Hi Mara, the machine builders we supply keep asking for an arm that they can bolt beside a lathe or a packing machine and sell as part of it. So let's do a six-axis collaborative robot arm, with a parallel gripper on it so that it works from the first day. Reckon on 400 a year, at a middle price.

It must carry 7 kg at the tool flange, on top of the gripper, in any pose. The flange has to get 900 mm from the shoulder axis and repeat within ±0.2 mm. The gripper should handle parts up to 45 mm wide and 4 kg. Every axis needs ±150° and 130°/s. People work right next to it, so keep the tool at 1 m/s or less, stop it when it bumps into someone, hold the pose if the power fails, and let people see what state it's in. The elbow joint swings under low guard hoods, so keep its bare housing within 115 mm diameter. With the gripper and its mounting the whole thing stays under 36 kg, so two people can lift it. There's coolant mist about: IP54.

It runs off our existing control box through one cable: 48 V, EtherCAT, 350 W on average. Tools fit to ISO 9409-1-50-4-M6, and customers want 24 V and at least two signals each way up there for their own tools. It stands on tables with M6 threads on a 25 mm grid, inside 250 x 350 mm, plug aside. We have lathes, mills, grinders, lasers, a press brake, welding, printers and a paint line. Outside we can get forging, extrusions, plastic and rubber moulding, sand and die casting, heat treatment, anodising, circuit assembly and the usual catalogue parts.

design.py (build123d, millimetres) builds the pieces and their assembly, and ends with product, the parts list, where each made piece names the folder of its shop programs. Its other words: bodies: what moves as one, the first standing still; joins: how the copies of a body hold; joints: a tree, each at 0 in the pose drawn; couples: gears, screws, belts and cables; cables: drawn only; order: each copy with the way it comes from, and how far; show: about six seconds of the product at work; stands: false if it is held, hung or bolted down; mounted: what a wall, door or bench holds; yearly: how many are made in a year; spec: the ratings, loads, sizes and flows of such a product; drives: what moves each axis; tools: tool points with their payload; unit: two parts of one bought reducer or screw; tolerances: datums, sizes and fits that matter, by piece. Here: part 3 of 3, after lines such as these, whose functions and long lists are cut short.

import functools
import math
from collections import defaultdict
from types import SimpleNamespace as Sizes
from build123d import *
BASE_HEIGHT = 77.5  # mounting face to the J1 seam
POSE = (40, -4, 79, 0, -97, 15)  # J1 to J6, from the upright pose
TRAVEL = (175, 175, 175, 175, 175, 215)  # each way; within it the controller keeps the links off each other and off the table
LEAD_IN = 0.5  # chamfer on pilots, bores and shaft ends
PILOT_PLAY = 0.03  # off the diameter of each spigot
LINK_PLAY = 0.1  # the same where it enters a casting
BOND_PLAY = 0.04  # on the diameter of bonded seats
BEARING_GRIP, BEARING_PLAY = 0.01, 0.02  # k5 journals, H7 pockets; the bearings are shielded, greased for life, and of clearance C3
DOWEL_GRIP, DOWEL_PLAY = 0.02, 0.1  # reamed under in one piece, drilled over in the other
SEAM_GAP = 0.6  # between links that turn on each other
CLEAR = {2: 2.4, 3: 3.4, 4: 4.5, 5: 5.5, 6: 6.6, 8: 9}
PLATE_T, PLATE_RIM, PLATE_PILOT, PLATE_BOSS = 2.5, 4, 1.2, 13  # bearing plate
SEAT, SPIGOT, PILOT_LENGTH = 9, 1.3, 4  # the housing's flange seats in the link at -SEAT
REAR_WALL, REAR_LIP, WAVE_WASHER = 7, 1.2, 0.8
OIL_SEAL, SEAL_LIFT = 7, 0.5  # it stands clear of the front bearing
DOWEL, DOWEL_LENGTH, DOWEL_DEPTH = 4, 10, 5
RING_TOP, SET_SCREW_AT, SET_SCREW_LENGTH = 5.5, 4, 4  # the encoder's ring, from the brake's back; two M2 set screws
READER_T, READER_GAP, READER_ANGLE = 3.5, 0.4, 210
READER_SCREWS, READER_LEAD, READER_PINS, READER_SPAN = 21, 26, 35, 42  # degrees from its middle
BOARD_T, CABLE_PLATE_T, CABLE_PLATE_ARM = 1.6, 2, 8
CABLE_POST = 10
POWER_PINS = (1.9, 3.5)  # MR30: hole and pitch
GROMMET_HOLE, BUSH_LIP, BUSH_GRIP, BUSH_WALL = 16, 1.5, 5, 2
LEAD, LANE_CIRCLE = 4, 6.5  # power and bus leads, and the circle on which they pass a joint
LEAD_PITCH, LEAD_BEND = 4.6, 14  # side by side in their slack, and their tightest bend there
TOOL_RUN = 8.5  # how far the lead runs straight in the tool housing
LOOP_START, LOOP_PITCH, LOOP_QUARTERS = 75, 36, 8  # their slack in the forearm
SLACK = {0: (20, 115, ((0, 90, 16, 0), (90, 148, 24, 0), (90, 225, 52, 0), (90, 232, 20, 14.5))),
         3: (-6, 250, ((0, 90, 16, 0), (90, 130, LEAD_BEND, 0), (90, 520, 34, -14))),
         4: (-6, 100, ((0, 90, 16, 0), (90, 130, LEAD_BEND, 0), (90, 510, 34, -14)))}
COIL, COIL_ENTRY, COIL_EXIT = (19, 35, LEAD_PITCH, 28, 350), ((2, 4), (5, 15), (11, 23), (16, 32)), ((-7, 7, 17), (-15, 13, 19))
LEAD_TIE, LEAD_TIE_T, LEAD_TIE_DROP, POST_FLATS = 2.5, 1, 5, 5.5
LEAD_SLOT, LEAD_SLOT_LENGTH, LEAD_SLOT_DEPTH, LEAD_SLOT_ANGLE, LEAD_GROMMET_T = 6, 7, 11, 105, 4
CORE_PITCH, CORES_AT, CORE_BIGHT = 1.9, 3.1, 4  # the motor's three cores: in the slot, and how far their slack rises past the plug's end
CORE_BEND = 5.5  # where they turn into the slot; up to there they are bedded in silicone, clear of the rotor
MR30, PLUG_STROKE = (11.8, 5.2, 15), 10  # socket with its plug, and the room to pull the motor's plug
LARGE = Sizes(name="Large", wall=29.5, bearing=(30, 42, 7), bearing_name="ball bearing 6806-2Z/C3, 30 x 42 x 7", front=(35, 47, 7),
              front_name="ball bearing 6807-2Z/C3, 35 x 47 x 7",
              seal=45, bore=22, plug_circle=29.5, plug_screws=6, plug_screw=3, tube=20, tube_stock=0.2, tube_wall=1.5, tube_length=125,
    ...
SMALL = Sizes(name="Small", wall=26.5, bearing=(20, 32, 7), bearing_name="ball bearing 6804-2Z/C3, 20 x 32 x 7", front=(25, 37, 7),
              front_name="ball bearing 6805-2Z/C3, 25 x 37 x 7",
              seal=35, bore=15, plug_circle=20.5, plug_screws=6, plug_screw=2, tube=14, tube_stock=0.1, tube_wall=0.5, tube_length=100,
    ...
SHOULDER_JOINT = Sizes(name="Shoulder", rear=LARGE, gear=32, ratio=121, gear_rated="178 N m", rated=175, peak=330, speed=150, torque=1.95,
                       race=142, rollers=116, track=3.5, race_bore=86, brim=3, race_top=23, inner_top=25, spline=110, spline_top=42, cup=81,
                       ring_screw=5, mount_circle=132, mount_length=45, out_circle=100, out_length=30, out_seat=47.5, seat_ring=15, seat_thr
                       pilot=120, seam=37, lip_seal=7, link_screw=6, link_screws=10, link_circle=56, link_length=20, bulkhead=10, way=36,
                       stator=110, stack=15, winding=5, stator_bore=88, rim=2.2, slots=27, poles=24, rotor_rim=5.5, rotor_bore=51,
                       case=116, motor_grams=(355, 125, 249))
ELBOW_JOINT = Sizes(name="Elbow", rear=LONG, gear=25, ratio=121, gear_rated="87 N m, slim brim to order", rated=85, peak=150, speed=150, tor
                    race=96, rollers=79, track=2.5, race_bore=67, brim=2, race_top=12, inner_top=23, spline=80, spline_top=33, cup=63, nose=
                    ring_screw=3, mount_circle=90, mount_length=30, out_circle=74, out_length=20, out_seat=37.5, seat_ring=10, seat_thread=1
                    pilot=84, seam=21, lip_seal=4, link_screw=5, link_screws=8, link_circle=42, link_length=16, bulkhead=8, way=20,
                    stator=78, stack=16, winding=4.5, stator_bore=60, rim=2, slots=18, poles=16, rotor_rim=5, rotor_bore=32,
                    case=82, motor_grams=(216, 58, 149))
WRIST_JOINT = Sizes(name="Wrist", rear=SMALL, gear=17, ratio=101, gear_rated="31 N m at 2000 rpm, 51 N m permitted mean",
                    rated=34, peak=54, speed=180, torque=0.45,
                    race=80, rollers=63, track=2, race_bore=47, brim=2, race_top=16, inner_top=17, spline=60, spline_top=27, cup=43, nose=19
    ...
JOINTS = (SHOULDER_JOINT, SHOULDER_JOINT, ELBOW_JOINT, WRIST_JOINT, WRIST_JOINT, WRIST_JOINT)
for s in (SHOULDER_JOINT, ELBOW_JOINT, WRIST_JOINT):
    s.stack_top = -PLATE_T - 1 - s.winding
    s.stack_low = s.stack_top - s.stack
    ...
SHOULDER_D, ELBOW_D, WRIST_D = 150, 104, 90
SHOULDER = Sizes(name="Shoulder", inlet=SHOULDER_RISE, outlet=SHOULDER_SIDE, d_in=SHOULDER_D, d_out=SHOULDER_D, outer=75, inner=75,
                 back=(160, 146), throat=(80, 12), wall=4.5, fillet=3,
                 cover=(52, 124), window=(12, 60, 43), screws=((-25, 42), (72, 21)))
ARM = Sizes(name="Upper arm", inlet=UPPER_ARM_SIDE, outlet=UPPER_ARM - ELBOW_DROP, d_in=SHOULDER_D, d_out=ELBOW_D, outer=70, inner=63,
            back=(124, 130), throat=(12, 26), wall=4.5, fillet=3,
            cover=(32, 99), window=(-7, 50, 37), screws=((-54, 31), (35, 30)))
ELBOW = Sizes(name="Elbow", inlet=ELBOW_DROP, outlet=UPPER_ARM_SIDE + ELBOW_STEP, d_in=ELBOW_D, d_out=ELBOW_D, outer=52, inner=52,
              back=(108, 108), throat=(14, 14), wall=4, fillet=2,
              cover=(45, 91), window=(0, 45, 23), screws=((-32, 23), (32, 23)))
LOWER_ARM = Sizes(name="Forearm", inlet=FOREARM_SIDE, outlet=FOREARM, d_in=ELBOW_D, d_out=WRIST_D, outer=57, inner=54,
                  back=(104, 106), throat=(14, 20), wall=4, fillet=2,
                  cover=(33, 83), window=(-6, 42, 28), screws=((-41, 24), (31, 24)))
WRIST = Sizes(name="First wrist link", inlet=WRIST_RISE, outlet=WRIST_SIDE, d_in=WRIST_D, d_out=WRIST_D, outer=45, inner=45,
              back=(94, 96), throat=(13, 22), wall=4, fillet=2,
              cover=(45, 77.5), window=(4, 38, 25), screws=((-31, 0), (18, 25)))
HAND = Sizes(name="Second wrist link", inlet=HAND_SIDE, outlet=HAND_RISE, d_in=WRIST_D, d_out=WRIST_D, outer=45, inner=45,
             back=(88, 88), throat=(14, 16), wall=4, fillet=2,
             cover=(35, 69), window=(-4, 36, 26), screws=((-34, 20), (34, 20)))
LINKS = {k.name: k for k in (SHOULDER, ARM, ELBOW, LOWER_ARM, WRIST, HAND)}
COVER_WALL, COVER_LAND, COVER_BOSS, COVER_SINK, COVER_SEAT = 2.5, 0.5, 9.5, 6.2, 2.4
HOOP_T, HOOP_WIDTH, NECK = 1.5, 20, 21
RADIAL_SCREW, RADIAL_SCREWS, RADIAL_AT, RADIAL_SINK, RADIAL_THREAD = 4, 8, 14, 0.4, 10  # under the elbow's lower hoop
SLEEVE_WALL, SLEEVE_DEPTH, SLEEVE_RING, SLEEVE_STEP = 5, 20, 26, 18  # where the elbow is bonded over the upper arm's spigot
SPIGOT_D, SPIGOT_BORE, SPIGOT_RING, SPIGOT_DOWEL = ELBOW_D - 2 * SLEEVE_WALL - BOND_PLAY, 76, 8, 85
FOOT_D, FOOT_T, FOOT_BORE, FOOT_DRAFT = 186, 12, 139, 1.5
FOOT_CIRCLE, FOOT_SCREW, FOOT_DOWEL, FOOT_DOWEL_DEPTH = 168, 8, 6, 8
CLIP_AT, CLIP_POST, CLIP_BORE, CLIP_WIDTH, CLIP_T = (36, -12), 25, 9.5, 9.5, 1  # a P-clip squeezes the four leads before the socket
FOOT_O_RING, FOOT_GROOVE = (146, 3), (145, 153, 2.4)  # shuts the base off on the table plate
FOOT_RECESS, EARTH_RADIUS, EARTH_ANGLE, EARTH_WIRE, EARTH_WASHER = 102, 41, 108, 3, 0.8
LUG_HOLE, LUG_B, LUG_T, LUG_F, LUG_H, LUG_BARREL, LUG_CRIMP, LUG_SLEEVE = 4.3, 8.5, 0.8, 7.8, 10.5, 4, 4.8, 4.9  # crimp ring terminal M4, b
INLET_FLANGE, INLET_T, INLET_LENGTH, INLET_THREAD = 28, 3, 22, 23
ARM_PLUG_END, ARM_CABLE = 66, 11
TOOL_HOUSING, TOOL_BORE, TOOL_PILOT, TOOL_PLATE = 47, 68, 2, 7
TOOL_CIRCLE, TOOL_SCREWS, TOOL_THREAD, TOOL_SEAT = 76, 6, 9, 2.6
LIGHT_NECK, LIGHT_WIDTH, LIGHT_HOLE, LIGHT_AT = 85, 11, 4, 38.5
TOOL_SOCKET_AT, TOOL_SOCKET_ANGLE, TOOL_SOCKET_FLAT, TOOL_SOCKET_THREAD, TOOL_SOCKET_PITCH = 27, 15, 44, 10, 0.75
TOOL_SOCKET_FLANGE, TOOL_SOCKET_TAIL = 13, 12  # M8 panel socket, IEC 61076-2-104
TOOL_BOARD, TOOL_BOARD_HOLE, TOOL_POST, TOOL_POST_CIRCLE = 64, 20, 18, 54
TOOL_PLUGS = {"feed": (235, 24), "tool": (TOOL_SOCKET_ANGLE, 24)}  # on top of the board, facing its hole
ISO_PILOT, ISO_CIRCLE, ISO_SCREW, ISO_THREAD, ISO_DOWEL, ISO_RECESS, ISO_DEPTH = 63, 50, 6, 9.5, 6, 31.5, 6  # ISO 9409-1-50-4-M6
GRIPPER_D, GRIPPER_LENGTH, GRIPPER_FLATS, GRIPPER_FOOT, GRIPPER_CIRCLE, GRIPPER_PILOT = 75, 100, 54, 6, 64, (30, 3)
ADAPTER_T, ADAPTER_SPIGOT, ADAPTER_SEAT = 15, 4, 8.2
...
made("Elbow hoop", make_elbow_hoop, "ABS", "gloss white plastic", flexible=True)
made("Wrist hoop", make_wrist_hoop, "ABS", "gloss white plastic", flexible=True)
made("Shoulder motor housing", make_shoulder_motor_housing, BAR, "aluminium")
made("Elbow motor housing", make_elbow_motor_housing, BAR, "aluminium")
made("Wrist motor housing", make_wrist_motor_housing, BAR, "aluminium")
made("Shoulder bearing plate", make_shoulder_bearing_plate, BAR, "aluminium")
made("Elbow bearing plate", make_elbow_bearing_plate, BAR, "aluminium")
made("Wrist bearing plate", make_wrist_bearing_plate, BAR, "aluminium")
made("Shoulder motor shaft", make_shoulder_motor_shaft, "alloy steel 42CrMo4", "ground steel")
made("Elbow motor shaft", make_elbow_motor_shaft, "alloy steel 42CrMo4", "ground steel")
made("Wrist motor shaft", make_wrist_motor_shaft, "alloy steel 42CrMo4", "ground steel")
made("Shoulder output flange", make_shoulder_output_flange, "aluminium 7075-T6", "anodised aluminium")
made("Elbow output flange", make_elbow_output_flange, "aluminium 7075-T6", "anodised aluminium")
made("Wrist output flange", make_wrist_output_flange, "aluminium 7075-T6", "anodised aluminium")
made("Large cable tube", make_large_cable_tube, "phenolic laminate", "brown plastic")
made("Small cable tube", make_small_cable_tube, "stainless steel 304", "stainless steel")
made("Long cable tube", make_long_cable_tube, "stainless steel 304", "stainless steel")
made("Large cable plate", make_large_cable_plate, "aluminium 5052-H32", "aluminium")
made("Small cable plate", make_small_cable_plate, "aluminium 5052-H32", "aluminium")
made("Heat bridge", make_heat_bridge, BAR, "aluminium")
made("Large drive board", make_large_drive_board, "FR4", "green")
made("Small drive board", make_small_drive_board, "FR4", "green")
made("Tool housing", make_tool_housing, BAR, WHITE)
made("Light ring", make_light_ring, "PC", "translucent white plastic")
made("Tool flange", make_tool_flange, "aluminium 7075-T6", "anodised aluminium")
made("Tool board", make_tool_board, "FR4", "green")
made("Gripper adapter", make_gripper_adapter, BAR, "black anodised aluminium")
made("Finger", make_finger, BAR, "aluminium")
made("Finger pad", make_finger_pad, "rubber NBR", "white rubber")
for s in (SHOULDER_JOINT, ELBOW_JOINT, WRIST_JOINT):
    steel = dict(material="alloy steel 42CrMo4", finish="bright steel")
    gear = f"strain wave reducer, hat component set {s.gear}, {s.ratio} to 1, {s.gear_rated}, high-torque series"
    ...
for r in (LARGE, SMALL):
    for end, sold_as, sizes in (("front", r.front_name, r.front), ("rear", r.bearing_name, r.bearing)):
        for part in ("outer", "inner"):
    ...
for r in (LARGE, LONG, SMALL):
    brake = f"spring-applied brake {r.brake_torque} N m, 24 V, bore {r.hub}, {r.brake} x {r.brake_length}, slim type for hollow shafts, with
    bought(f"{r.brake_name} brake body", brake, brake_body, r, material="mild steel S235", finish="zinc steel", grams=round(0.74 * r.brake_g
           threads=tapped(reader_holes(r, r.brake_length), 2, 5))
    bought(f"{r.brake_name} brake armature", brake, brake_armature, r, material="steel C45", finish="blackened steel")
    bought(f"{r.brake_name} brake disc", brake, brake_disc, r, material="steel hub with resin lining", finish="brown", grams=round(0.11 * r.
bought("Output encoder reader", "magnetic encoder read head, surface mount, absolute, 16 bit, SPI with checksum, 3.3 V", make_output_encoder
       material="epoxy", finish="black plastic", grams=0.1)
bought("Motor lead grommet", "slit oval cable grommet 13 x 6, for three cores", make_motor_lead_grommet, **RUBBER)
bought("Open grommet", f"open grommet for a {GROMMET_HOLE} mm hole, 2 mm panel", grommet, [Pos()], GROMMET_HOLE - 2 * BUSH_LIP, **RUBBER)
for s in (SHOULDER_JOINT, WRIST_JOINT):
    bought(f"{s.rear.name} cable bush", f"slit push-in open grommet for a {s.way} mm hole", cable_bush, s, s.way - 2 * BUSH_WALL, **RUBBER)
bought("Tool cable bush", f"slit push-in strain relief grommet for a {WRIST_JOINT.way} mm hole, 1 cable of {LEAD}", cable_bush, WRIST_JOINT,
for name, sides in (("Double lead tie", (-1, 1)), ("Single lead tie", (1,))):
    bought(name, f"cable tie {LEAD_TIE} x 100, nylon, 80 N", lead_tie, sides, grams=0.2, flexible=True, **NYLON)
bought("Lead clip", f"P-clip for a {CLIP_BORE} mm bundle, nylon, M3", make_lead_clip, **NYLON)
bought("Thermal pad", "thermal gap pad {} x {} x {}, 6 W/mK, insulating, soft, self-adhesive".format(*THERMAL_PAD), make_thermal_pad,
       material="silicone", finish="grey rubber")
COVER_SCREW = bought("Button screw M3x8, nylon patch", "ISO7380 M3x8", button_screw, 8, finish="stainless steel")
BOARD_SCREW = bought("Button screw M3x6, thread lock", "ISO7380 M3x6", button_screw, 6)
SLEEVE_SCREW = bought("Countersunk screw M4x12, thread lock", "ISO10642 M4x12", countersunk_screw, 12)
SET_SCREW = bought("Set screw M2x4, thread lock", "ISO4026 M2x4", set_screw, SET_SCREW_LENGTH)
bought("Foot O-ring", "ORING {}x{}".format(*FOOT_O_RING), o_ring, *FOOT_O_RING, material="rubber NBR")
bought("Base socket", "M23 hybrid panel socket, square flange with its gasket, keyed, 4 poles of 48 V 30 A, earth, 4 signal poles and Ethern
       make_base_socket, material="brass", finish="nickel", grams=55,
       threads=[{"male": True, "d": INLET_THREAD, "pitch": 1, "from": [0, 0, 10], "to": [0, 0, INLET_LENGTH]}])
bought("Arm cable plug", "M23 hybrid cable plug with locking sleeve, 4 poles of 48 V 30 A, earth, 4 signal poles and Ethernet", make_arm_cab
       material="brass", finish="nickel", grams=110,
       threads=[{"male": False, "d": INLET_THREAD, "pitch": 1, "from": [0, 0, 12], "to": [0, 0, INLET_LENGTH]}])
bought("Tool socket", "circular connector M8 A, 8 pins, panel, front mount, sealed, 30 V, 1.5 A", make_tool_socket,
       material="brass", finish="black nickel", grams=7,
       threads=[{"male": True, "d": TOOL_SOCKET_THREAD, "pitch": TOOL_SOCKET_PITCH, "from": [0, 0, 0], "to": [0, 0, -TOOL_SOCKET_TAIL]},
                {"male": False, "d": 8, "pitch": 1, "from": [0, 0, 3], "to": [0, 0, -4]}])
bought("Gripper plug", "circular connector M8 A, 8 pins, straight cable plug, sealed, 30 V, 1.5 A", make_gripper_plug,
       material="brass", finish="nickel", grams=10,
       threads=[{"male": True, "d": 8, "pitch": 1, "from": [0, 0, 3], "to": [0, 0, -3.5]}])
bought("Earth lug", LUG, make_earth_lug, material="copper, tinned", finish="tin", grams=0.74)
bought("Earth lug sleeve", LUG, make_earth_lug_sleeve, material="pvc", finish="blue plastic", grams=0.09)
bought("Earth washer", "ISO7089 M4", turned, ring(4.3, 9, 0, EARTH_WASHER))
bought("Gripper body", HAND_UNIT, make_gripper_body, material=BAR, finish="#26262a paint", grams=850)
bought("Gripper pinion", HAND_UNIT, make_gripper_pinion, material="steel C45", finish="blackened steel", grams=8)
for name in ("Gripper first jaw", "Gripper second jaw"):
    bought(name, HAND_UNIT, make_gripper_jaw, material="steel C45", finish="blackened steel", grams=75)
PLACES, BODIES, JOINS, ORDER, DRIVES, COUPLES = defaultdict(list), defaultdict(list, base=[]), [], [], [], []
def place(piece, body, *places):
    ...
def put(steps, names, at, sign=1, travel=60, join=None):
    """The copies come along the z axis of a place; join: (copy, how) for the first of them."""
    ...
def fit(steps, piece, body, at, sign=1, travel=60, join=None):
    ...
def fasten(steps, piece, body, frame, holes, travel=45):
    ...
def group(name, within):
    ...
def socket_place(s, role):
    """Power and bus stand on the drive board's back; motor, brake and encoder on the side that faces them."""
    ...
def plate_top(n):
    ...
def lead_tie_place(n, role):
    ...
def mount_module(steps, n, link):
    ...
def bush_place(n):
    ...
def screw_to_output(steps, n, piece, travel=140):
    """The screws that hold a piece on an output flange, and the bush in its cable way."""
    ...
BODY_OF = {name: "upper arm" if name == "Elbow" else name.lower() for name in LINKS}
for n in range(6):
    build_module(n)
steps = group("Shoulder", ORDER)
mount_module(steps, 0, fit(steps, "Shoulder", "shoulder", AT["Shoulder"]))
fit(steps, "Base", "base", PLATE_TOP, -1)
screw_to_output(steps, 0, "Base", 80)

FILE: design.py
fit(steps, "Base socket", "base", PLATE_TOP * INLET)  # its leads are plugged in on J1 through the seat of J2, which is still open
fasten(steps, COVER_SCREW, "base", PLATE_TOP * INLET, inlet_holes(INLET_T))
lug = PLATE_TOP * EARTH * Pos(0, 0, EARTH_WASHER)
fit(steps, "Earth washer", "base", PLATE_TOP * EARTH, travel=70)
put(steps, place("Earth lug", "base", lug) + place("Earth lug sleeve", "base", lug), lug, travel=70)
fasten(steps, screw(4, 10), "base", lug, [Pos(0, 0, LUG_T)], 70)
CLIP = PLATE_TOP * CLIP_FOOT * Pos(0, 0, CLIP_POST)
fit(steps, post(CLIP_POST), "base", PLATE_TOP * CLIP_FOOT, travel=70)
fit(steps, "Lead clip", "base", CLIP)
fit(steps, BOARD_SCREW, "base", CLIP * Pos(0, 0, 2 * CLIP_T))
mount_module(steps, 1, "Shoulder-1")
for k, n in ((ELBOW, 2), (LOWER_ARM, 3), (HAND, 5)):  # these modules go in with their leads plugged in
    steps = group(k.name, ORDER)
    mount_module(steps, n, fit(steps, k.name, BODY_OF[k.name], AT[k.name]))

fit(ORDER, "Table plate", "base", Location())

for at in foot_dowels(-FOOT_DOWEL_DEPTH):
    fit(ORDER, pin(FOOT_DOWEL, 2 * FOOT_DOWEL_DEPTH), "base", PLATE_TOP * at, join=("Table plate-1", "press"))
fit(ORDER, "Foot O-ring", "base", PLATE_TOP * Pos(0, 0, -FOOT_GROOVE[2] / 2))
put(ORDER, ["@Shoulder"], PLATE_TOP)
for at in foot_holes(FOOT_T):
    ORDER.append({"put": place(screw(FOOT_SCREW, 25), "base", PLATE_TOP * at), "path": [[0, 0, 40], [*point(at)[:2], 0]]})
fit(ORDER, "Arm cable plug", "base", PLATE_TOP * INLET, travel=30)
put(ORDER, place("Upper arm", "upper arm", AT["Upper arm"]), SEAMS[1])
screw_to_output(ORDER, 1, "Upper arm")
fit(ORDER, pin(DOWEL, DOWEL_LENGTH), "upper arm", SEAMS[2] * spigot_dowel(SLEEVE_DEPTH - DOWEL_DEPTH)[0], join=("Upper arm-1", "press"))
put(ORDER, ["@Elbow"], SEAMS[2])
JOINS.append(["Elbow-1", "Upper arm-1", "glue"])
for at in radial_holes(ELBOW_D - 2 * HOOP_T - 2 * RADIAL_SINK, RADIAL_AT):
    fasten(ORDER, SLEEVE_SCREW, "upper arm", SEAMS[2], [at], 16)
put(ORDER, ["@Forearm"], SEAMS[3])
screw_to_output(ORDER, 2, "Forearm")
put(ORDER, place("First wrist link", "first wrist link", AT["First wrist link"]), SEAMS[4])
screw_to_output(ORDER, 3, "First wrist link")
mount_module(ORDER, 4, "First wrist link-1")  # only now: it stands in the way of those screws
put(ORDER, ["@Second wrist link"], SEAMS[5])
screw_to_output(ORDER, 4, "Second wrist link")

fit(ORDER, "Tool housing", "tool end", TOOL_END)
screw_to_output(ORDER, 5, "Tool housing", 60)
fit(ORDER, "Tool socket", "tool end", TOOL_END * TOOL_SOCKET, travel=20)
TOOL_FLOOR = TOOL_END * Pos(0, 0, WRIST_JOINT.mouth + WRIST_JOINT.bulkhead)
TOOL_SOCKETS = {role: TOOL_FLOOR * Rot(0, 0, angle) * Pos(radius + SOCKET_HEEL, 0, TOOL_POST + BOARD_T + PLUGS[role][1][1] / 2) * Rot(0, -90, 90)
                for role, (angle, radius) in TOOL_PLUGS.items()}
fasten(ORDER, post(TOOL_POST), "tool end", TOOL_FLOOR, tool_posts(0))
steps = group("tool board", ORDER)
fit(steps, "Tool board", "tool end", TOOL_FLOOR * Pos(0, 0, TOOL_POST))
for role, at in TOOL_SOCKETS.items():
    fit(steps, plug(role), "tool end", at, travel=20, join=("Tool board-1", "solder"))
put(ORDER, ["@tool board"], TOOL_END)
fasten(ORDER, BOARD_SCREW, "tool end", TOOL_FLOOR, tool_posts(TOOL_POST + BOARD_T))
fit(ORDER, "Light ring", "tool end", TOOL_END * Pos(0, 0, TOOL_HOUSING - LIGHT_WIDTH), join=("Tool housing-1", "glue"))  # clear silicone
fit(ORDER, "Tool flange", "tool end", TOOL_END * Pos(0, 0, TOOL_HOUSING))  # on flange sealant
fasten(ORDER, screw(4, 10), "tool end", TOOL_END, tool_holes(TOOL_HOUSING + TOOL_SEAT))

for k in LINKS.values():
    at = AT[k.name] * deck(k).location
    fit(ORDER, f"{k.name} gasket", BODY_OF[k.name], at, travel=30)
    fit(ORDER, f"{k.name} cover", BODY_OF[k.name], at, travel=30)
    fasten(ORDER, COVER_SCREW, BODY_OF[k.name], at, cover_holes(k, COVER_SEAT), 30)
for size, k, end in (("Shoulder", SHOULDER, outlet), ("Elbow", ELBOW, inlet), ("Elbow", ELBOW, outlet), ("Wrist", WRIST, inlet), ("Wrist", WRIST, outlet)):
    at = AT[k.name] * end(k).location * Pos(0, 0, 0.2 - NECK)
    put(ORDER, place(f"{size} hoop", BODY_OF[k.name], at), at * Rot(0, -90, 0), 1, k.d_in + 10, join=(f"{k.name}-1", "glue"))

steps = group("adapter", ORDER)
fit(steps, "Gripper adapter", "tool end", FLANGE_FACE)
fit(steps, pin(ISO_DOWEL, 2 * FOOT_DOWEL_DEPTH), "tool end", FLANGE_FACE * iso_dowel(-5)[0], -1, join=("Gripper adapter-1", "press"))
put(ORDER, ["@adapter"], FLANGE_FACE)
fasten(ORDER, screw(ISO_SCREW, 16), "tool end", FLANGE_FACE, iso_holes(ADAPTER_SEAT))
JAWS = {body: GRIPPER * Rot(0, 0, turn) * Pos(OPENING / 2 + PAD_T + FINGER_T, 0, GRIPPER_LENGTH) for body, turn in (("first jaw", 0), ("second jaw", 180))}
PINION_AT = GRIPPER * Pos(0, 0, GRIPPER_LENGTH - JAW_RAIL)
put(ORDER, place("Gripper body", "tool end", GRIPPER) + place("Gripper pinion", "pinion", PINION_AT) + [place(f"Gripper {body}", body, at)[0]
                                                                                                        for body, at in JAWS.items()], GRIPPER)
fasten(ORDER, screw(4, 16), "tool end", GRIPPER, gripper_holes(GRIPPER_FOOT, 45), 120)
fit(ORDER, "Gripper plug", "tool end", TOOL_END * TOOL_SOCKET, travel=20)
for body, at in JAWS.items():
    steps = group(f"finger of the {body}", ORDER)
    finger = fit(steps, "Finger", body, at * FINGER_SEAT)
    fit(steps, "Finger pad", body, at * FINGER_SEAT * Pos(0, 0, FINGER_T), travel=10, join=(finger, "glue"))
    put(ORDER, [f"@finger of the {body}"], GRIPPER)
    fasten(ORDER, screw(4, 16), body, at * FINGER_SEAT * FLIP, finger_holes(JAW_LUG[0]), 25)


# ---- Cables
def through(body, at, sign=1):
    return [body, point(at), way(at, sign)]


def plug_top(role):
    return Pos(0, 0, PLUGS[role.split()[0]][1][2])


def at_drive(n, role, sign, lift=0):
    return through(CARRIERS[n][0], MODULES[n][0] * socket_place(JOINTS[n], role) * plug_top(role) * Pos(0, 0, lift), sign)


def backward(points):
    return [[body, at, [-v for v in along]] for body, at, along in points[::-1]]


def beside(name, at, along):
    return through(BODY_OF[name], AT[name] * Plane(at, z_dir=along).location)


def smoothly(body, places):
    """A lead through these places, which has the direction of the first and the last."""
    spots = [at.position for at in places]
    between = [Plane(b, z_dir=(b - a) / (b - a).length ** 2 + (c - b) / (c - b).length ** 2).location for a, b, c in zip(spots, spots[1:], spots[2:])]
    return [through(body, at) for at in (places[0], *between, places[-1])]


def arch(start, end):
    """The half circle between two points of a lead that face opposite ways, level with the further one."""
    body, a, up, b = start[0], Vector(start[1]), Vector(start[2]), Vector(end[1])
    rise = (b - a).dot(up)
    reach = (b - a - up * rise) / 2
    centre, up = a + up * max(rise, 0) + reach, up * reach.length
    turns = [k * math.pi / 6 for k in range(rise < 1, 6 + (rise < -1))]
    return [through(body, Plane(centre - reach * math.cos(t) + up * math.sin(t), z_dir=reach * math.sin(t) + up * math.cos(t)).location) for t in turns]


def in_grommet(n, lane):
    return through(CARRIERS[n][0], plate_top(n) * FLIP * lanes(JOINTS[n].rear, -BUSH_LIP)[lane])


def in_bush(n, lane):
    return through(CARRIERS[n][1], bush_place(n) * lanes(JOINTS[n].rear, BUSH_LIP)[lane])


def from_drive(n, role, lane):
    """From a socket, in a half circle over the cable plate, into its grommet."""
    start, end = at_drive(n, role, 1), in_grommet(n, lane)
    return [start, *arch(start, end), end]


def to_drive(n, role):
    """From the tie on a drive's post to its socket."""
    side = -1 if role == "bus in" else 1
    tied, end = lead_tie_place(n, role.split()[1]) * beside_post(side) * FLIP, MODULES[n][0] * socket_place(JOINTS[n], role) * plug_top(role) * FLIP
    chord, down = (end.position - tied.position).normalized(), end.z_axis.direction
    middle = Plane((tied.position + end.position) / 2, z_dir=chord * 2 * chord.dot(down) - down).location
    return [through(CARRIERS[n][0], at) for at in (tied * Pos(0, 0, -LEAD_TIE_DROP), tied, middle, end)]


def slack(n, x, y=0):
    """A loose coil about a joint's axis, beyond its bush. x, y: the lead's side in the bundle."""
    start, turn, bends = SLACK[n]
    middle = [bush_place(n) * Pos(0, 0, start) * Rot(0, 0, turn)]
    for toward, angle, radius, rise in bends:
        centre, count = middle[-1] * Rot(0, 0, toward) * Pos(radius, 0, 0), math.ceil(angle / 45)
        lean = Rot(math.degrees(math.atan2(rise, radius * math.radians(angle))), 0, -toward)
        middle += [centre * Rot(0, angle * k / count, 0) * Pos(-radius, -rise * k / count, 0) * lean for k in range(1, count + 1)]
    return [through(CARRIERS[n][1], at * Pos(x * LEAD_PITCH / 2, y * LEAD_PITCH / 2, 0)) for at in middle]


def from_base(lane, points):
    """From the base socket, through the clip and the coil, up through J1 and back along these points."""
    x, y = ((-1, 1), (-1, -1), (1, -1), (1, 1))[lane]
    ends = [through("base", at * Pos(x * LEAD / 2, y * LEAD / 2, 0))
            for at in (CLIP * CLIP_EYE, PLATE_TOP * INLET * Rot(0, 0, 180) * Pos(0, 0, -12))]
    return backward([*points, *slack(0, x, y), *ends])


def service_loop(role):
    """A coil in the forearm: it takes the twist of J3, and lets J4 be plugged in and tied in front of its seat."""
    angle, radius = SMALL.sockets[role]
    rear, lean = MODULES[3][0] * behind(WRIST_JOINT), math.degrees(math.atan(2 * math.pi * radius / LOOP_PITCH))
    start = LOOP_START + LEAD_PITCH * (role == "bus in")
    return [through("forearm", rear * Rot(0, 0, 90 * k - 35) * Pos(radius, 0, start + LOOP_PITCH * k / 4) * Rot(-lean, 0, 0), -1)
            for k in range(LOOP_QUARTERS, 0, -1)]


def tool_coil():
    """From the tie on J6, in a coil about its axis, down into its tube."""
    radius, low, pitch, eighths, first = COIL
    board, tied = plate_top(5) * Pos(0, 0, -CABLE_PLATE_T - CABLE_POST), lead_tie_place(5, "out") * beside_post(1)
    turns = [*((radius, low + pitch * k / 8) for k in range(eighths, -1, -1)), *COIL_ENTRY[::-1]]
    return smoothly(CARRIERS[5][0], [tied, *(tied * Pos(at) for at in COIL_EXIT),
                                     *(board * Rot(0, 0, first + 45 * k) * Pos(r, 0, z) * FLIP for k, (r, z) in enumerate(turns))])


def harness():
    def to_elbow(role, lane, z):
        return [in_bush(1, lane), beside("Upper arm", (0, 60, z), (0, 1, 0)), beside("Upper arm", (0, ARM.outlet, z), (0, 1, 0)),
                beside("Elbow", (46, -36, z), (-1, 0, 0)), *to_drive(2, role)]

    def to_wrist(kind, lane):
        role, side = f"{kind} in", 2 * lane - 1
        coil, plugged = slack(3, side), to_drive(4, role)
        return [[*from_drive(2, f"{kind} out", lane), in_bush(2, 1 - lane), beside("Forearm", (26, 20, 3 * side), (0, 1, 0)),
                 *service_loop(role), *to_drive(3, role)],
                [*from_drive(3, f"{kind} out", lane), *coil, *arch(coil[-1], plugged[0]), *plugged],
                [*from_drive(4, f"{kind} out", lane), *slack(4, side), *to_drive(5, role)]]

    power = [from_base(3, from_drive(0, "power in", 3)),
             from_base(1, [at_drive(1, "power in", 1), beside("Shoulder", (48, -28, 18), (1, 0, 0)), in_grommet(0, 1)]),
             [*from_base(2, [beside("Shoulder", (35, -34, 0), (1, 0, 0)), in_grommet(0, 2)]), in_grommet(1, 0), *to_elbow("power in", 2, 5)],
             *to_wrist("power", 1)]
    bus = [from_base(0, from_drive(0, "bus in", 0)),
           [at_drive(0, "bus out", 1), beside("Shoulder", (74, 2, 0), (-2, -1, -6)), beside("Shoulder", (45, -20, -24), (-1, 0, 0)),
            at_drive(1, "bus in", -1)],
           [*from_drive(1, "bus out", 2), *to_elbow("bus in", 0, -5)],
           *to_wrist("bus", 0),
           [*backward(to_drive(5, "bus out")[2:]), *tool_coil(), *(through("tool end", bush_place(5) * Pos(0, 0, z)) for z in (-BUSH_GRIP, TOOL_RUN)),
            through("tool end", TOOL_FLOOR * Rot(0, 0, TOOL_PLUGS["feed"][0]) * Pos(LEAD, 0, TOOL_POST + 0.2) * Rot(0, 45, 0)),
            through("tool end", TOOL_SOCKETS["feed"] * plug_top("feed"), -1)]]
    return [{"d": LEAD, "finish": f"{colour} rubber", "through": points} for colour, runs in (("orange", power), ("green", bus)) for points in runs]


def from_winding(s, lane, k):
    """A core's way to the grommet, x outward: from the winding's end, or, in a wide motor, from its inside and along the housing's floor."""
    tip, end = s.back - s.stack_low + s.winding - 0.2, Vector(lane, 0, -LEAD_GROMMET_T)
    over = max(lane - s.coils[1] / 2 + LEAD_IN, 0)
    root = Vector(s.coils[0] / 2, 2 * k * CORE_PITCH, end.Z - CORE_BEND) if s.wide else Vector(lane - over, k * CORE_PITCH, tip - over / 4)
    level, chord = Vector(end.X - root.X, -root.Y), (end - root).normalized()
    if level.length > CORE_BEND + 1:
        return [*(Plane(root + level * share, z_dir=level).location for share in (0, 1 - CORE_BEND / level.length)), Pos(end)]
    return [Plane(root, z_dir=chord * 2 * chord.Z - Vector(0, 0, 1)).location, Pos(end)]


def motor_core(n, k):
    """From the winding through the grommet, over a bight beside the brake, and up into the plug. k: -1, 0 or 1."""
    s, r, body, rear = JOINTS[n], JOINTS[n].rear, CARRIERS[n][0], MODULES[n][0] * behind(JOINTS[n])
    (angle, radius), high = r.sockets["motor"], r.post - MR30[2] + CORE_BIGHT
    lane = radius + (LEAD_SLOT_LENGTH / 2 - CORES_AT) * (1 if s.wide else -1) + k * CORE_PITCH
    inside = [rear * Rot(0, 0, LEAD_SLOT_ANGLE) * at for at in from_winding(s, lane, k)]
    down = through(body, rear * Rot(0, 0, angle + math.degrees((POWER_PINS[1] + 6.4 * r.core) / radius)) * Pos(lane + LEAD_IN, 0, high), -1)
    end = through(body, rear * Rot(0, 0, angle) * Pos(radius, -k * POWER_PINS[1], r.post - MR30[2]))
    low = [body, list(Vector(down[1]) + Vector(down[2]) * CORE_BIGHT), down[2]]
    start = [through(body, at) for at in inside]
    return [*start, *arch(start[-1], down), down, low, *arch(low, end), end]


def leads(n):
    """Motor, brake and encoder to the joint's own drive board."""
    s, r, body, at = JOINTS[n], JOINTS[n].rear, CARRIERS[n][0], MODULES[n][0]
    coil = at * behind(s) * round_about(r.brake, 1, r.sockets["brake"][0], r.post - 12)[0]
    reader = at * behind(s) * round_about(r.brake - 1, 1, READER_ANGLE - READER_LEAD, r.brake_length + 1.5)[0]
    return [*({"d": r.core, "finish": "red rubber", "through": motor_core(n, k)} for k in (-1, 0, 1)),
            {"d": 1.4, "finish": "blue rubber", "through": [through(body, coil), at_drive(n, "brake", -1)]},
            {"d": 0.5, "finish": "grey rubber", "through": [through(body, reader), at_drive(n, "encoder", -1)]}]


TOOL_LEAD = [through("tool end", TOOL_SOCKETS["tool"] * plug_top("tool")),  # down through the board's hole to the tool socket
             through("tool end", TOOL_FLOOR * circle_of(TOOL_BOARD_HOLE - 6, 1, TOOL_SOCKET_ANGLE, TOOL_POST - 2)[0], -1),
             through("tool end", TOOL_END * TOOL_SOCKET * Pos(0, 0, -TOOL_SOCKET_TAIL))]


# The gripper's lead turns with the tool end: from its plug in the tool socket, in a half circle, into the gripper's gland
GRIPPER_ENDS = (through("tool end", TOOL_END * TOOL_SOCKET * Pos(0, 0, GRIPPER_PLUG[1])),
                through("tool end", GRIPPER * GLAND * Pos(0, 0, GLAND_LENGTH), -1))
GRIPPER_CABLE = [GRIPPER_ENDS[0], *arch(*GRIPPER_ENDS), GRIPPER_ENDS[1]]


# ---- Sizes that the shop holds closer than ISO 2768-mK
TOLERANCES = defaultdict(lambda: {"general": "ISO 2768-mK", "features": []})


def held(piece, at, d, **band):
    TOLERANCES[piece]["features"].append({"at": point(at), "d": d, **band})


for s in (SHOULDER_JOINT, ELBOW_JOINT, WRIST_JOINT):
    r, (housing, plate, shaft, flange) = s.rear, (f"{s.name} {part}" for part in ("motor housing", "bearing plate", "motor shaft", "output flange"))
    front, rear, stack = (Pos(0, 0, z) for z in (r.front[2] / 2 - PLATE_T, s.back + REAR_WALL / 2, s.stack_low + s.stack / 2))
    held(housing, Pos(0, 0, -SEAT - PILOT_LENGTH / 2), s.pilot - LINK_PLAY, size="js7")
    held(housing, Pos(0, 0, SPIGOT / 2 - PLATE_RIM), s.pilot - PILOT_PLAY, size="js6")
    held(housing, stack, s.stator + BOND_PLAY, size="JS7")
    held(housing, rear, r.bearing[1] + BEARING_PLAY, size="JS6", position=0.02, ra=0.8)
    held(housing, Pos(0, 0, s.back + REAR_LIP / 2), lip_bore(r), size="JS7", position=0.02)
    held(plate, Pos(0, 0, -(PLATE_T + PLATE_RIM) / 2), s.pilot, size="JS6")
    held(plate, Pos(0, 0, PLATE_PILOT / 2), s.spline - PILOT_PLAY, size="js6", position=0.02)
    held(plate, front, r.front[1] + BEARING_PLAY, size="JS6", position=0.02, ra=0.8)
    held(plate, front * Pos(0, 0, OIL_SEAL), r.seal, size="H8")
    held(shaft, front, r.front[0] + BEARING_GRIP, size="js5", ra=0.4)
    held(shaft, rear, r.bearing[0] + BEARING_GRIP, size="js5", ra=0.4)
    held(shaft, stack, s.rotor_bore - BOND_PLAY, size="js7")
    held(shaft, Pos(0, 0, s.back - r.brake_length / 2), r.hub - BOND_PLAY, size="js7")
    held(shaft, Pos(0, 0, s.tail + RING_TOP / 2), r.ring_bore - BOND_PLAY, size="js7")
    held(flange, Pos(0, 0, s.seam), s.pilot - LINK_PLAY, size="js7", ra=0.8)
    held(flange, Pos(0, 0, (s.flange_low + s.spline_top) / 2), s.spline, size="H7")
for (k, end), s in zip(((SHOULDER, inlet), (SHOULDER, outlet), (ELBOW, outlet), (LOWER_ARM, outlet), (WRIST, outlet), (HAND, outlet)), JOINTS):
    held(k.name, end(k).location * Pos(0, 0, -s.seam - SEAT - PILOT_LENGTH / 2), s.pilot, size="H8")
    held(k.name, end(k).location * Pos(0, 0, -SEAM_GAP - s.lip_seal / 2), s.seal_bore, size="H8")
for k, s in zip((ARM, LOWER_ARM, WRIST, HAND), JOINTS[1:]):
    held(k.name, inlet(k).location * Pos(0, 0, -s.mouth / 2), s.pilot, size="H8")
held("Base", Pos(0, 0, BASE_HEIGHT - SHOULDER_JOINT.mouth / 2), SHOULDER_JOINT.pilot, size="H8")
for at in foot_holes(FOOT_T / 2):
    held("Base", at, CLEAR[FOOT_SCREW], position=0.2)
    held("Table plate", at, FOOT_SCREW, position=0.2)
for at in foot_dowels(FOOT_T):
    held("Table plate", at, FOOT_DOWEL - DOWEL_GRIP, position=0.2)
held("Base", foot_dowels(FOOT_T / 2)[1], FOOT_DOWEL + DOWEL_PLAY, position=0.2)
for r in (LARGE, SMALL):
    held(f"{r.name} cable tube", Pos(0, 0, -r.tube_length / 2), r.tube, size=[-r.tube_stock, r.tube_stock])
held("Tool housing", Pos(0, 0, WRIST_JOINT.mouth / 2), WRIST_JOINT.pilot, size="H8")
held("Tool housing", Pos(0, 0, TOOL_HOUSING - TOOL_PILOT), TOOL_BORE, size="H8")
held("Elbow", inlet(ELBOW).location * Pos(0, 0, -SLEEVE_WALL), ELBOW_D - 2 * SLEEVE_WALL, size="H8")
held("Upper arm", outlet(ARM).location * Pos(0, 0, SLEEVE_WALL), SPIGOT_D, size="h8")
held("Tool flange", Pos(0, 0, -TOOL_PILOT / 2), TOOL_BORE - PILOT_PLAY, size="js7")
held("Tool flange", Pos(0, 0, FLANGE_T - ISO_DEPTH / 2), ISO_RECESS, size="H7", position=0.02)
held("Tool flange", Pos(0, 0, (TOOL_PLATE + FLANGE_T) / 2), ISO_PILOT, size="h8")
held("Tool flange", iso_dowel(FLANGE_T - ISO_DEPTH / 2)[0], ISO_DOWEL, size="H7", position=0.02)
held("Gripper adapter", Pos(0, 0, -ADAPTER_SPIGOT / 2), ISO_RECESS - PILOT_PLAY, size="h7", position=0.02)
held("Gripper adapter", iso_dowel(ADAPTER_T / 2)[0], ISO_DOWEL - DOWEL_GRIP, position=0.02)

def copies(name):
    shape = SHAPES[name]()
    return [at * shape for at in PLACES[name]]


if __name__ == "__main__":
    assembly = Compound(children=[
        *copies("Table plate"),  # Table plate
        *copies("Base"),  # Base
        *copies("Shoulder"),  # Shoulder
        *copies("Upper arm"),  # Upper arm
        *copies("Elbow"),  # Elbow
        *copies("Forearm"),  # Forearm
        *copies("First wrist link"),  # First wrist link
        *copies("Second wrist link"),  # Second wrist link
        *copies("Shoulder cover"),  # Shoulder cover
        *copies("Upper arm cover"),  # Upper arm cover
        *copies("Elbow cover"),  # Elbow cover
        *copies("Forearm cover"),  # Forearm cover
        *copies("First wrist link cover"),  # First wrist link cover
        *copies("Second wrist link cover"),  # Second wrist link cover
        *copies("Shoulder gasket"),  # Shoulder gasket
        *copies("Upper arm gasket"),  # Upper arm gasket
        *copies("Elbow gasket"),  # Elbow gasket
        *copies("Forearm gasket"),  # Forearm gasket
        *copies("First wrist link gasket"),  # First wrist link gasket
        *copies("Second wrist link gasket"),  # Second wrist link gasket
        *copies("Shoulder hoop"),  # Shoulder hoop
        *copies("Elbow hoop"),  # Elbow hoop
        *copies("Wrist hoop"),  # Wrist hoop
        *copies("Shoulder motor housing"),  # Shoulder motor housing
        *copies("Elbow motor housing"),  # Elbow motor housing
        *copies("Wrist motor housing"),  # Wrist motor housing
        *copies("Shoulder bearing plate"),  # Shoulder bearing plate
        *copies("Elbow bearing plate"),  # Elbow bearing plate
        *copies("Wrist bearing plate"),  # Wrist bearing plate
        *copies("Shoulder motor shaft"),  # Shoulder motor shaft
        *copies("Elbow motor shaft"),  # Elbow motor shaft
        *copies("Wrist motor shaft"),  # Wrist motor shaft
        *copies("Shoulder output flange"),  # Shoulder output flange
        *copies("Elbow output flange"),  # Elbow output flange
        *copies("Wrist output flange"),  # Wrist output flange
        *copies("Large cable tube"),  # Large cable tube
        *copies("Small cable tube"),  # Small cable tube
        *copies("Long cable tube"),  # Long cable tube
        *copies("Large cable plate"),  # Large cable plate
        *copies("Small cable plate"),  # Small cable plate
        *copies("Heat bridge"),  # Heat bridge
        *copies("Large drive board"),  # Large drive board
        *copies("Small drive board"),  # Small drive board
        *copies("Tool housing"),  # Tool housing
        *copies("Light ring"),  # Light ring
        *copies("Tool flange"),  # Tool flange
        *copies("Tool board"),  # Tool board
        *copies("Gripper adapter"),  # Gripper adapter
        *copies("Finger"),  # Finger
        *copies("Finger pad"),  # Finger pad
        *copies("Shoulder flexspline"),  # Shoulder flexspline
        *copies("Shoulder circular spline"),  # Shoulder circular spline
        *copies("Shoulder wave generator"),  # Shoulder wave generator
        *copies("Shoulder output bearing outer ring"),  # Shoulder output bearing outer ring
        *copies("Shoulder output bearing inner ring"),  # Shoulder output bearing inner ring
        *copies("Shoulder stator"),  # Shoulder stator
        *copies("Shoulder stator windings"),  # Shoulder stator windings
        *copies("Shoulder rotor"),  # Shoulder rotor
        *copies("Shoulder O-ring"),  # Shoulder O-ring
        *copies("Shoulder lip seal"),  # Shoulder lip seal
        *copies("Elbow flexspline"),  # Elbow flexspline
        *copies("Elbow circular spline"),  # Elbow circular spline
        *copies("Elbow wave generator"),  # Elbow wave generator
        *copies("Elbow output bearing outer ring"),  # Elbow output bearing outer ring
        *copies("Elbow output bearing inner ring"),  # Elbow output bearing inner ring
        *copies("Elbow stator"),  # Elbow stator
        *copies("Elbow stator windings"),  # Elbow stator windings
        *copies("Elbow rotor"),  # Elbow rotor
        *copies("Elbow O-ring"),  # Elbow O-ring
        *copies("Elbow lip seal"),  # Elbow lip seal
        *copies("Wrist flexspline"),  # Wrist flexspline
        *copies("Wrist circular spline"),  # Wrist circular spline
        *copies("Wrist wave generator"),  # Wrist wave generator
        *copies("Wrist output bearing outer ring"),  # Wrist output bearing outer ring
        *copies("Wrist output bearing inner ring"),  # Wrist output bearing inner ring
        *copies("Wrist stator"),  # Wrist stator
        *copies("Wrist stator windings"),  # Wrist stator windings
        *copies("Wrist rotor"),  # Wrist rotor
        *copies("Wrist O-ring"),  # Wrist O-ring
        *copies("Wrist lip seal"),  # Wrist lip seal
        *copies("Large front bearing outer ring"),  # Large front bearing outer ring
        *copies("Large front bearing inner ring"),  # Large front bearing inner ring
        *copies("Large rear bearing outer ring"),  # Large rear bearing outer ring
        *copies("Large rear bearing inner ring"),  # Large rear bearing inner ring
        *copies("Large wave washer"),  # Large wave washer
        *copies("Large oil seal"),  # Large oil seal
        *copies("Large felt ring"),  # Large felt ring
        *copies("Large tube bearing"),  # Large tube bearing
        *copies("Large encoder ring"),  # Large encoder ring
        *copies("Large encoder reader"),  # Large encoder reader
        *copies("Large output encoder ring"),  # Large output encoder ring
        *copies("Large grommet"),  # Large grommet
        *copies("Small front bearing outer ring"),  # Small front bearing outer ring
        *copies("Small front bearing inner ring"),  # Small front bearing inner ring
        *copies("Small rear bearing outer ring"),  # Small rear bearing outer ring
        *copies("Small rear bearing inner ring"),  # Small rear bearing inner ring
        *copies("Small wave washer"),  # Small wave washer
        *copies("Small oil seal"),  # Small oil seal
        *copies("Small felt ring"),  # Small felt ring
        *copies("Small tube bearing"),  # Small tube bearing
        *copies("Small encoder ring"),  # Small encoder ring
        *copies("Small encoder reader"),  # Small encoder reader
        *copies("Small output encoder ring"),  # Small output encoder ring
        *copies("Small grommet"),  # Small grommet
        *copies("Shoulder brake body"),  # Shoulder brake body
        *copies("Shoulder brake armature"),  # Shoulder brake armature
        *copies("Shoulder brake disc"),  # Shoulder brake disc
        *copies("Elbow brake body"),  # Elbow brake body
        *copies("Elbow brake armature"),  # Elbow brake armature
        *copies("Elbow brake disc"),  # Elbow brake disc
        *copies("Wrist brake body"),  # Wrist brake body
        *copies("Wrist brake armature"),  # Wrist brake armature
        *copies("Wrist brake disc"),  # Wrist brake disc
        *copies("Output encoder reader"),  # Output encoder reader
        *copies("Motor lead grommet"),  # Motor lead grommet
        *copies("Open grommet"),  # Open grommet
        *copies("Tool cable bush"),  # Tool cable bush
        *copies("Double lead tie"),  # Double lead tie
        *copies("Single lead tie"),  # Single lead tie
        *copies("Lead clip"),  # Lead clip
        *copies("Thermal pad"),  # Thermal pad
        *copies("Button screw M3x8, nylon patch"),  # Button screw M3x8, nylon patch
        *copies("Button screw M3x6, thread lock"),  # Button screw M3x6, thread lock
        *copies("Countersunk screw M4x12, thread lock"),  # Countersunk screw M4x12, thread lock
        *copies("Set screw M2x4, thread lock"),  # Set screw M2x4, thread lock
        *copies("Foot O-ring"),  # Foot O-ring
        *copies("Base socket"),  # Base socket
        *copies("Arm cable plug"),  # Arm cable plug
        *copies("Tool socket"),  # Tool socket
        *copies("Earth lug"),  # Earth lug
        *copies("Earth lug sleeve"),  # Earth lug sleeve
        *copies("Earth washer"),  # Earth washer
        *copies("Gripper body"),  # Gripper body
        *copies("Gripper pinion"),  # Gripper pinion
        *copies("Gripper first jaw"),  # Gripper first jaw
        *copies("Gripper second jaw"),  # Gripper second jaw
        *copies("Gripper plug"),  # Gripper plug
        *copies("Dowel 2x6"),  # Dowel 2x6
        *copies("Dowel 4x10"),  # Dowel 4x10
        *copies("Power lead connector"),  # Power lead connector
        *copies("Bus lead connector"),  # Bus lead connector
        *copies("Motor lead connector"),  # Motor lead connector
        *copies("Brake lead connector"),  # Brake lead connector
        *copies("Encoder lead connector"),  # Encoder lead connector
        *copies("Cap screw M3x10, thread lock"),  # Cap screw M3x10, thread lock
        *copies("Cap screw M3x20, thread lock"),  # Cap screw M3x20, thread lock
        *copies("Cap screw M5x30, thread lock"),  # Cap screw M5x30, thread lock
        *copies("Cap screw M3x16, thread lock"),  # Cap screw M3x16, thread lock
        *copies("Cap screw M2x6, thread lock"),  # Cap screw M2x6, thread lock
        *copies("Standoff M3x25, thread lock"),  # Standoff M3x25, thread lock
        *copies("Standoff M3x10, thread lock"),  # Standoff M3x10, thread lock
        *copies("Standoff M3x20, thread lock"),  # Standoff M3x20, thread lock
        *copies("Standoff M3x30, thread lock"),  # Standoff M3x30, thread lock
        *copies("Cap screw M2x10, thread lock"),  # Cap screw M2x10, thread lock
        *copies("Cap screw M5x45, thread lock"),  # Cap screw M5x45, thread lock
        *copies("Cap screw M6x20, thread lock"),  # Cap screw M6x20, thread lock
        *copies("Large cable bush"),  # Large cable bush
        *copies("Cap screw M4x10, thread lock"),  # Cap screw M4x10, thread lock
        *copies("Cap screw M3x30, thread lock"),  # Cap screw M3x30, thread lock
        *copies("Cap screw M3x35, thread lock"),  # Cap screw M3x35, thread lock
        *copies("Dowel 6x16"),  # Dowel 6x16
        *copies("Cap screw M8x25, thread lock"),  # Cap screw M8x25, thread lock
        *copies("Cap screw M5x16, thread lock"),  # Cap screw M5x16, thread lock
        *copies("Small cable bush"),  # Small cable bush
        *copies("Standoff M3x18, thread lock"),  # Standoff M3x18, thread lock
        *copies("Feed lead connector"),  # Feed lead connector
        *copies("Tool lead connector"),  # Tool lead connector
        *copies("Cap screw M6x16, thread lock"),  # Cap screw M6x16, thread lock
        *copies("Cap screw M4x16, thread lock"),  # Cap screw M4x16, thread lock
    ])

product = {
    "name": "Six-axis collaborative robot arm, 7 kg, with parallel gripper",
    "yearly": 400,
    "pieces": PIECES,
    "bodies": BODIES,
    "joins": JOINS,
    "joints": [*({"name": f"J{n + 1}", "type": "hinge", "on": pair[n == 0], "moves": pair[n > 0], "at": point(at), "axis": way(at, 1 if n else -1),
                  "range": [-TRAVEL[n] - POSE[n], TRAVEL[n] - POSE[n]]}
                 for n, (pair, (at, _)) in enumerate(zip(CARRIERS, MODULES))),
               *({"name": f"J{n + 1} rotor", "type": "hinge", "on": pair[0], "moves": f"J{n + 1} rotor", "at": point(at), "axis": way(at)}
                 for n, (pair, (at, _)) in enumerate(zip(CARRIERS, MODULES))),
               *({"name": name, "type": "slide", "on": "tool end", "moves": body, "at": point(at), "axis": way(at * Rot(0, 90, 0)),
                  "range": [-OPENING / 2, (STROKE - OPENING) / 2]}
                 for name, (body, at) in zip(("grip", "second jaw"), JAWS.items())),
               {"name": "pinion", "type": "hinge", "on": "tool end", "moves": "pinion", "at": point(PINION_AT), "axis": way(PINION_AT, -1)}],
    "couples": [*COUPLES, {"follows": "pinion", "drive": "grip", "ratio": math.degrees(2 / PINION),
                           "between": ["Gripper pinion-1", "Gripper first jaw-1"], "unit": True},
                {"follows": "second jaw", "drive": "pinion", "ratio": math.radians(PINION / 2),
                 "between": ["Gripper second jaw-1", "Gripper pinion-1"], "unit": True}],
    "drives": [*DRIVES, {"joint": "grip", "by": ["Gripper body-1", "Gripper pinion-1"], "rated": 260, "peak": 370, "speed": 75,
                         "brake": True}],
    # Within their rated torques the drives hold the gripper and the payload at the flange in every pose.
    "tools": [{"on": "Tool flange-1", "at": point(FLANGE_FACE), "payload_kg": 7}],
    # Rails, from the control box to the base socket. The box holds the mains fuse, the 48 V supply, the braking resistor and the safety relay.
    #   Motors, 48 V: three feeds, each behind the two stop contactors and a 15 A breaker of its own (orange leads, 1 mm2 FEP; MR30, 15 A and 30 A peak):
    #   to J1 and to J2 (each 14 A, 26 A peak), and to J3 and on from board to board to J6 (15 A, 26 A peak). The arm takes 7 A in the mean; the
    #   controller and the supply's current limit keep the three together to the 30 A that the socket's return pole bears.
    #   Every power socket has 48 V on pin 1, the return on 2 and earth on 3, and its lead runs pin to pin.
    #   Logic, 48 V 1.4 A, and brakes, 48 V 1.5 A: a core each in the green lead, from board to board (JST PHD, 3 A), each behind a 2 A fuse.
    #   Earth: from the base socket to the lug in the base, and by a core to each board, whose plated holes and posts bond its housing.
    #   12 V 0.3 A (gate drivers) and 3.3 V 0.5 A (controller, bus, encoders): from the logic rail, by converters on each drive board.
    #   5 V 10 mA (the gates of the two tool outputs): from the tool board's 24 V, by a regulator.
    #   24 V 1.2 A: from the logic rail, by the tool board's converter, to the tool socket, which has the board's RS-485 too. The gripper takes 1 A of it.
    # Stop button: the drives brake the arm, whose tool moves at 1 m/s at most; then the safety relay cuts the motors' feeds and the brake rail, which
    #   no turning motor can feed. The logic rail stays on, and is buffered against a mains failure, so the encoders count until the arm stands.
    #   A hold-to-run switch on the box gives the brake rail back with the motors still cut off: one joint at a time is then let go and pushed by hand.
    # Loads
    #   Motors J1, J2 (14 A, 26 A peak), J3 (6.2 A, 11 A), J4 to J6 (2.9 A, 5 A): the bridge on the joint's drive board, three red FEP cores (1 and 0.5 mm2).
    #   Brakes (24 V coils, 0.4 A, pulsed from the brake rail, and held at half of that): the brake switch on the same board, whose gate has a 12 V driver,
    #   blue lead. Motor encoders: its serial port, grey flat cable. Output encoders: their readers stand on the board, with a select line of their own.
    #   Drive and box each compare a joint's two encoders, and stop the arm if they part.
    #   EtherCAT: base socket, J1 to J6, tool board, two pairs in the green lead. Status light: on the tool board.
    # Orange and green leads are loose FEP cores in a braid, threaded through the joints with their plugs on; each is drawn as one cable
    # Between the two grips at a joint they have 500 mm or more (J6: 615), so that its whole travel twists them by 350 degrees a metre at most.
    "cables": [*harness(), *(lead for n in range(6) for lead in leads(n)),
               {"d": 1.2, "finish": "grey rubber", "through": TOOL_LEAD},
               {"d": EARTH_WIRE, "finish": "yellow rubber",
                "through": [through("base", PLATE_TOP * EARTH * LUG_END), through("base", PLATE_TOP * INLET * Pos(-5, 6, -12))]},
               {"d": ARM_CABLE, "finish": "black rubber",
                "through": [through("base", PLATE_TOP * INLET * Pos(0, 0, ARM_PLUG_END)), ["base", [310, -70, ARM_CABLE / 2], [0.8, -0.6, 0]]]},
               {"d": TOOL_CABLE, "finish": "black rubber", "through": GRIPPER_CABLE}],
    "order": ORDER,
    "tolerances": TOLERANCES,
    "show": [{"move": {"J1": -25, "J2": 22, "J3": 8, "J5": 14, "grip": 10}, "seconds": 1.2},
             {"move": {"grip": -8}, "seconds": 0.4},
             {"move": {"J1": 0, "J2": 0, "J3": 0, "J5": 0}, "seconds": 1},
             {"move": {"J1": 80, "J2": 10, "J3": -15, "J4": 50, "J5": 30, "J6": 120}, "seconds": 1.6},
             {"move": {"grip": 10}, "seconds": 0.4},
             {"move": {"J1": 0, "J2": 0, "J3": 0, "J4": 0, "J5": 0, "J6": 0, "grip": 0}, "seconds": 1.6}],
    "stands": False,
    "mounted": ["Table plate-1"],
    "spec": {"grams": 28000 + 2600 + 1300,
             "volts": 48, "watts": 350, "ip": 54, "mates": [["Tool flange-1", f"PCD {ISO_CIRCLE}"]]},
}
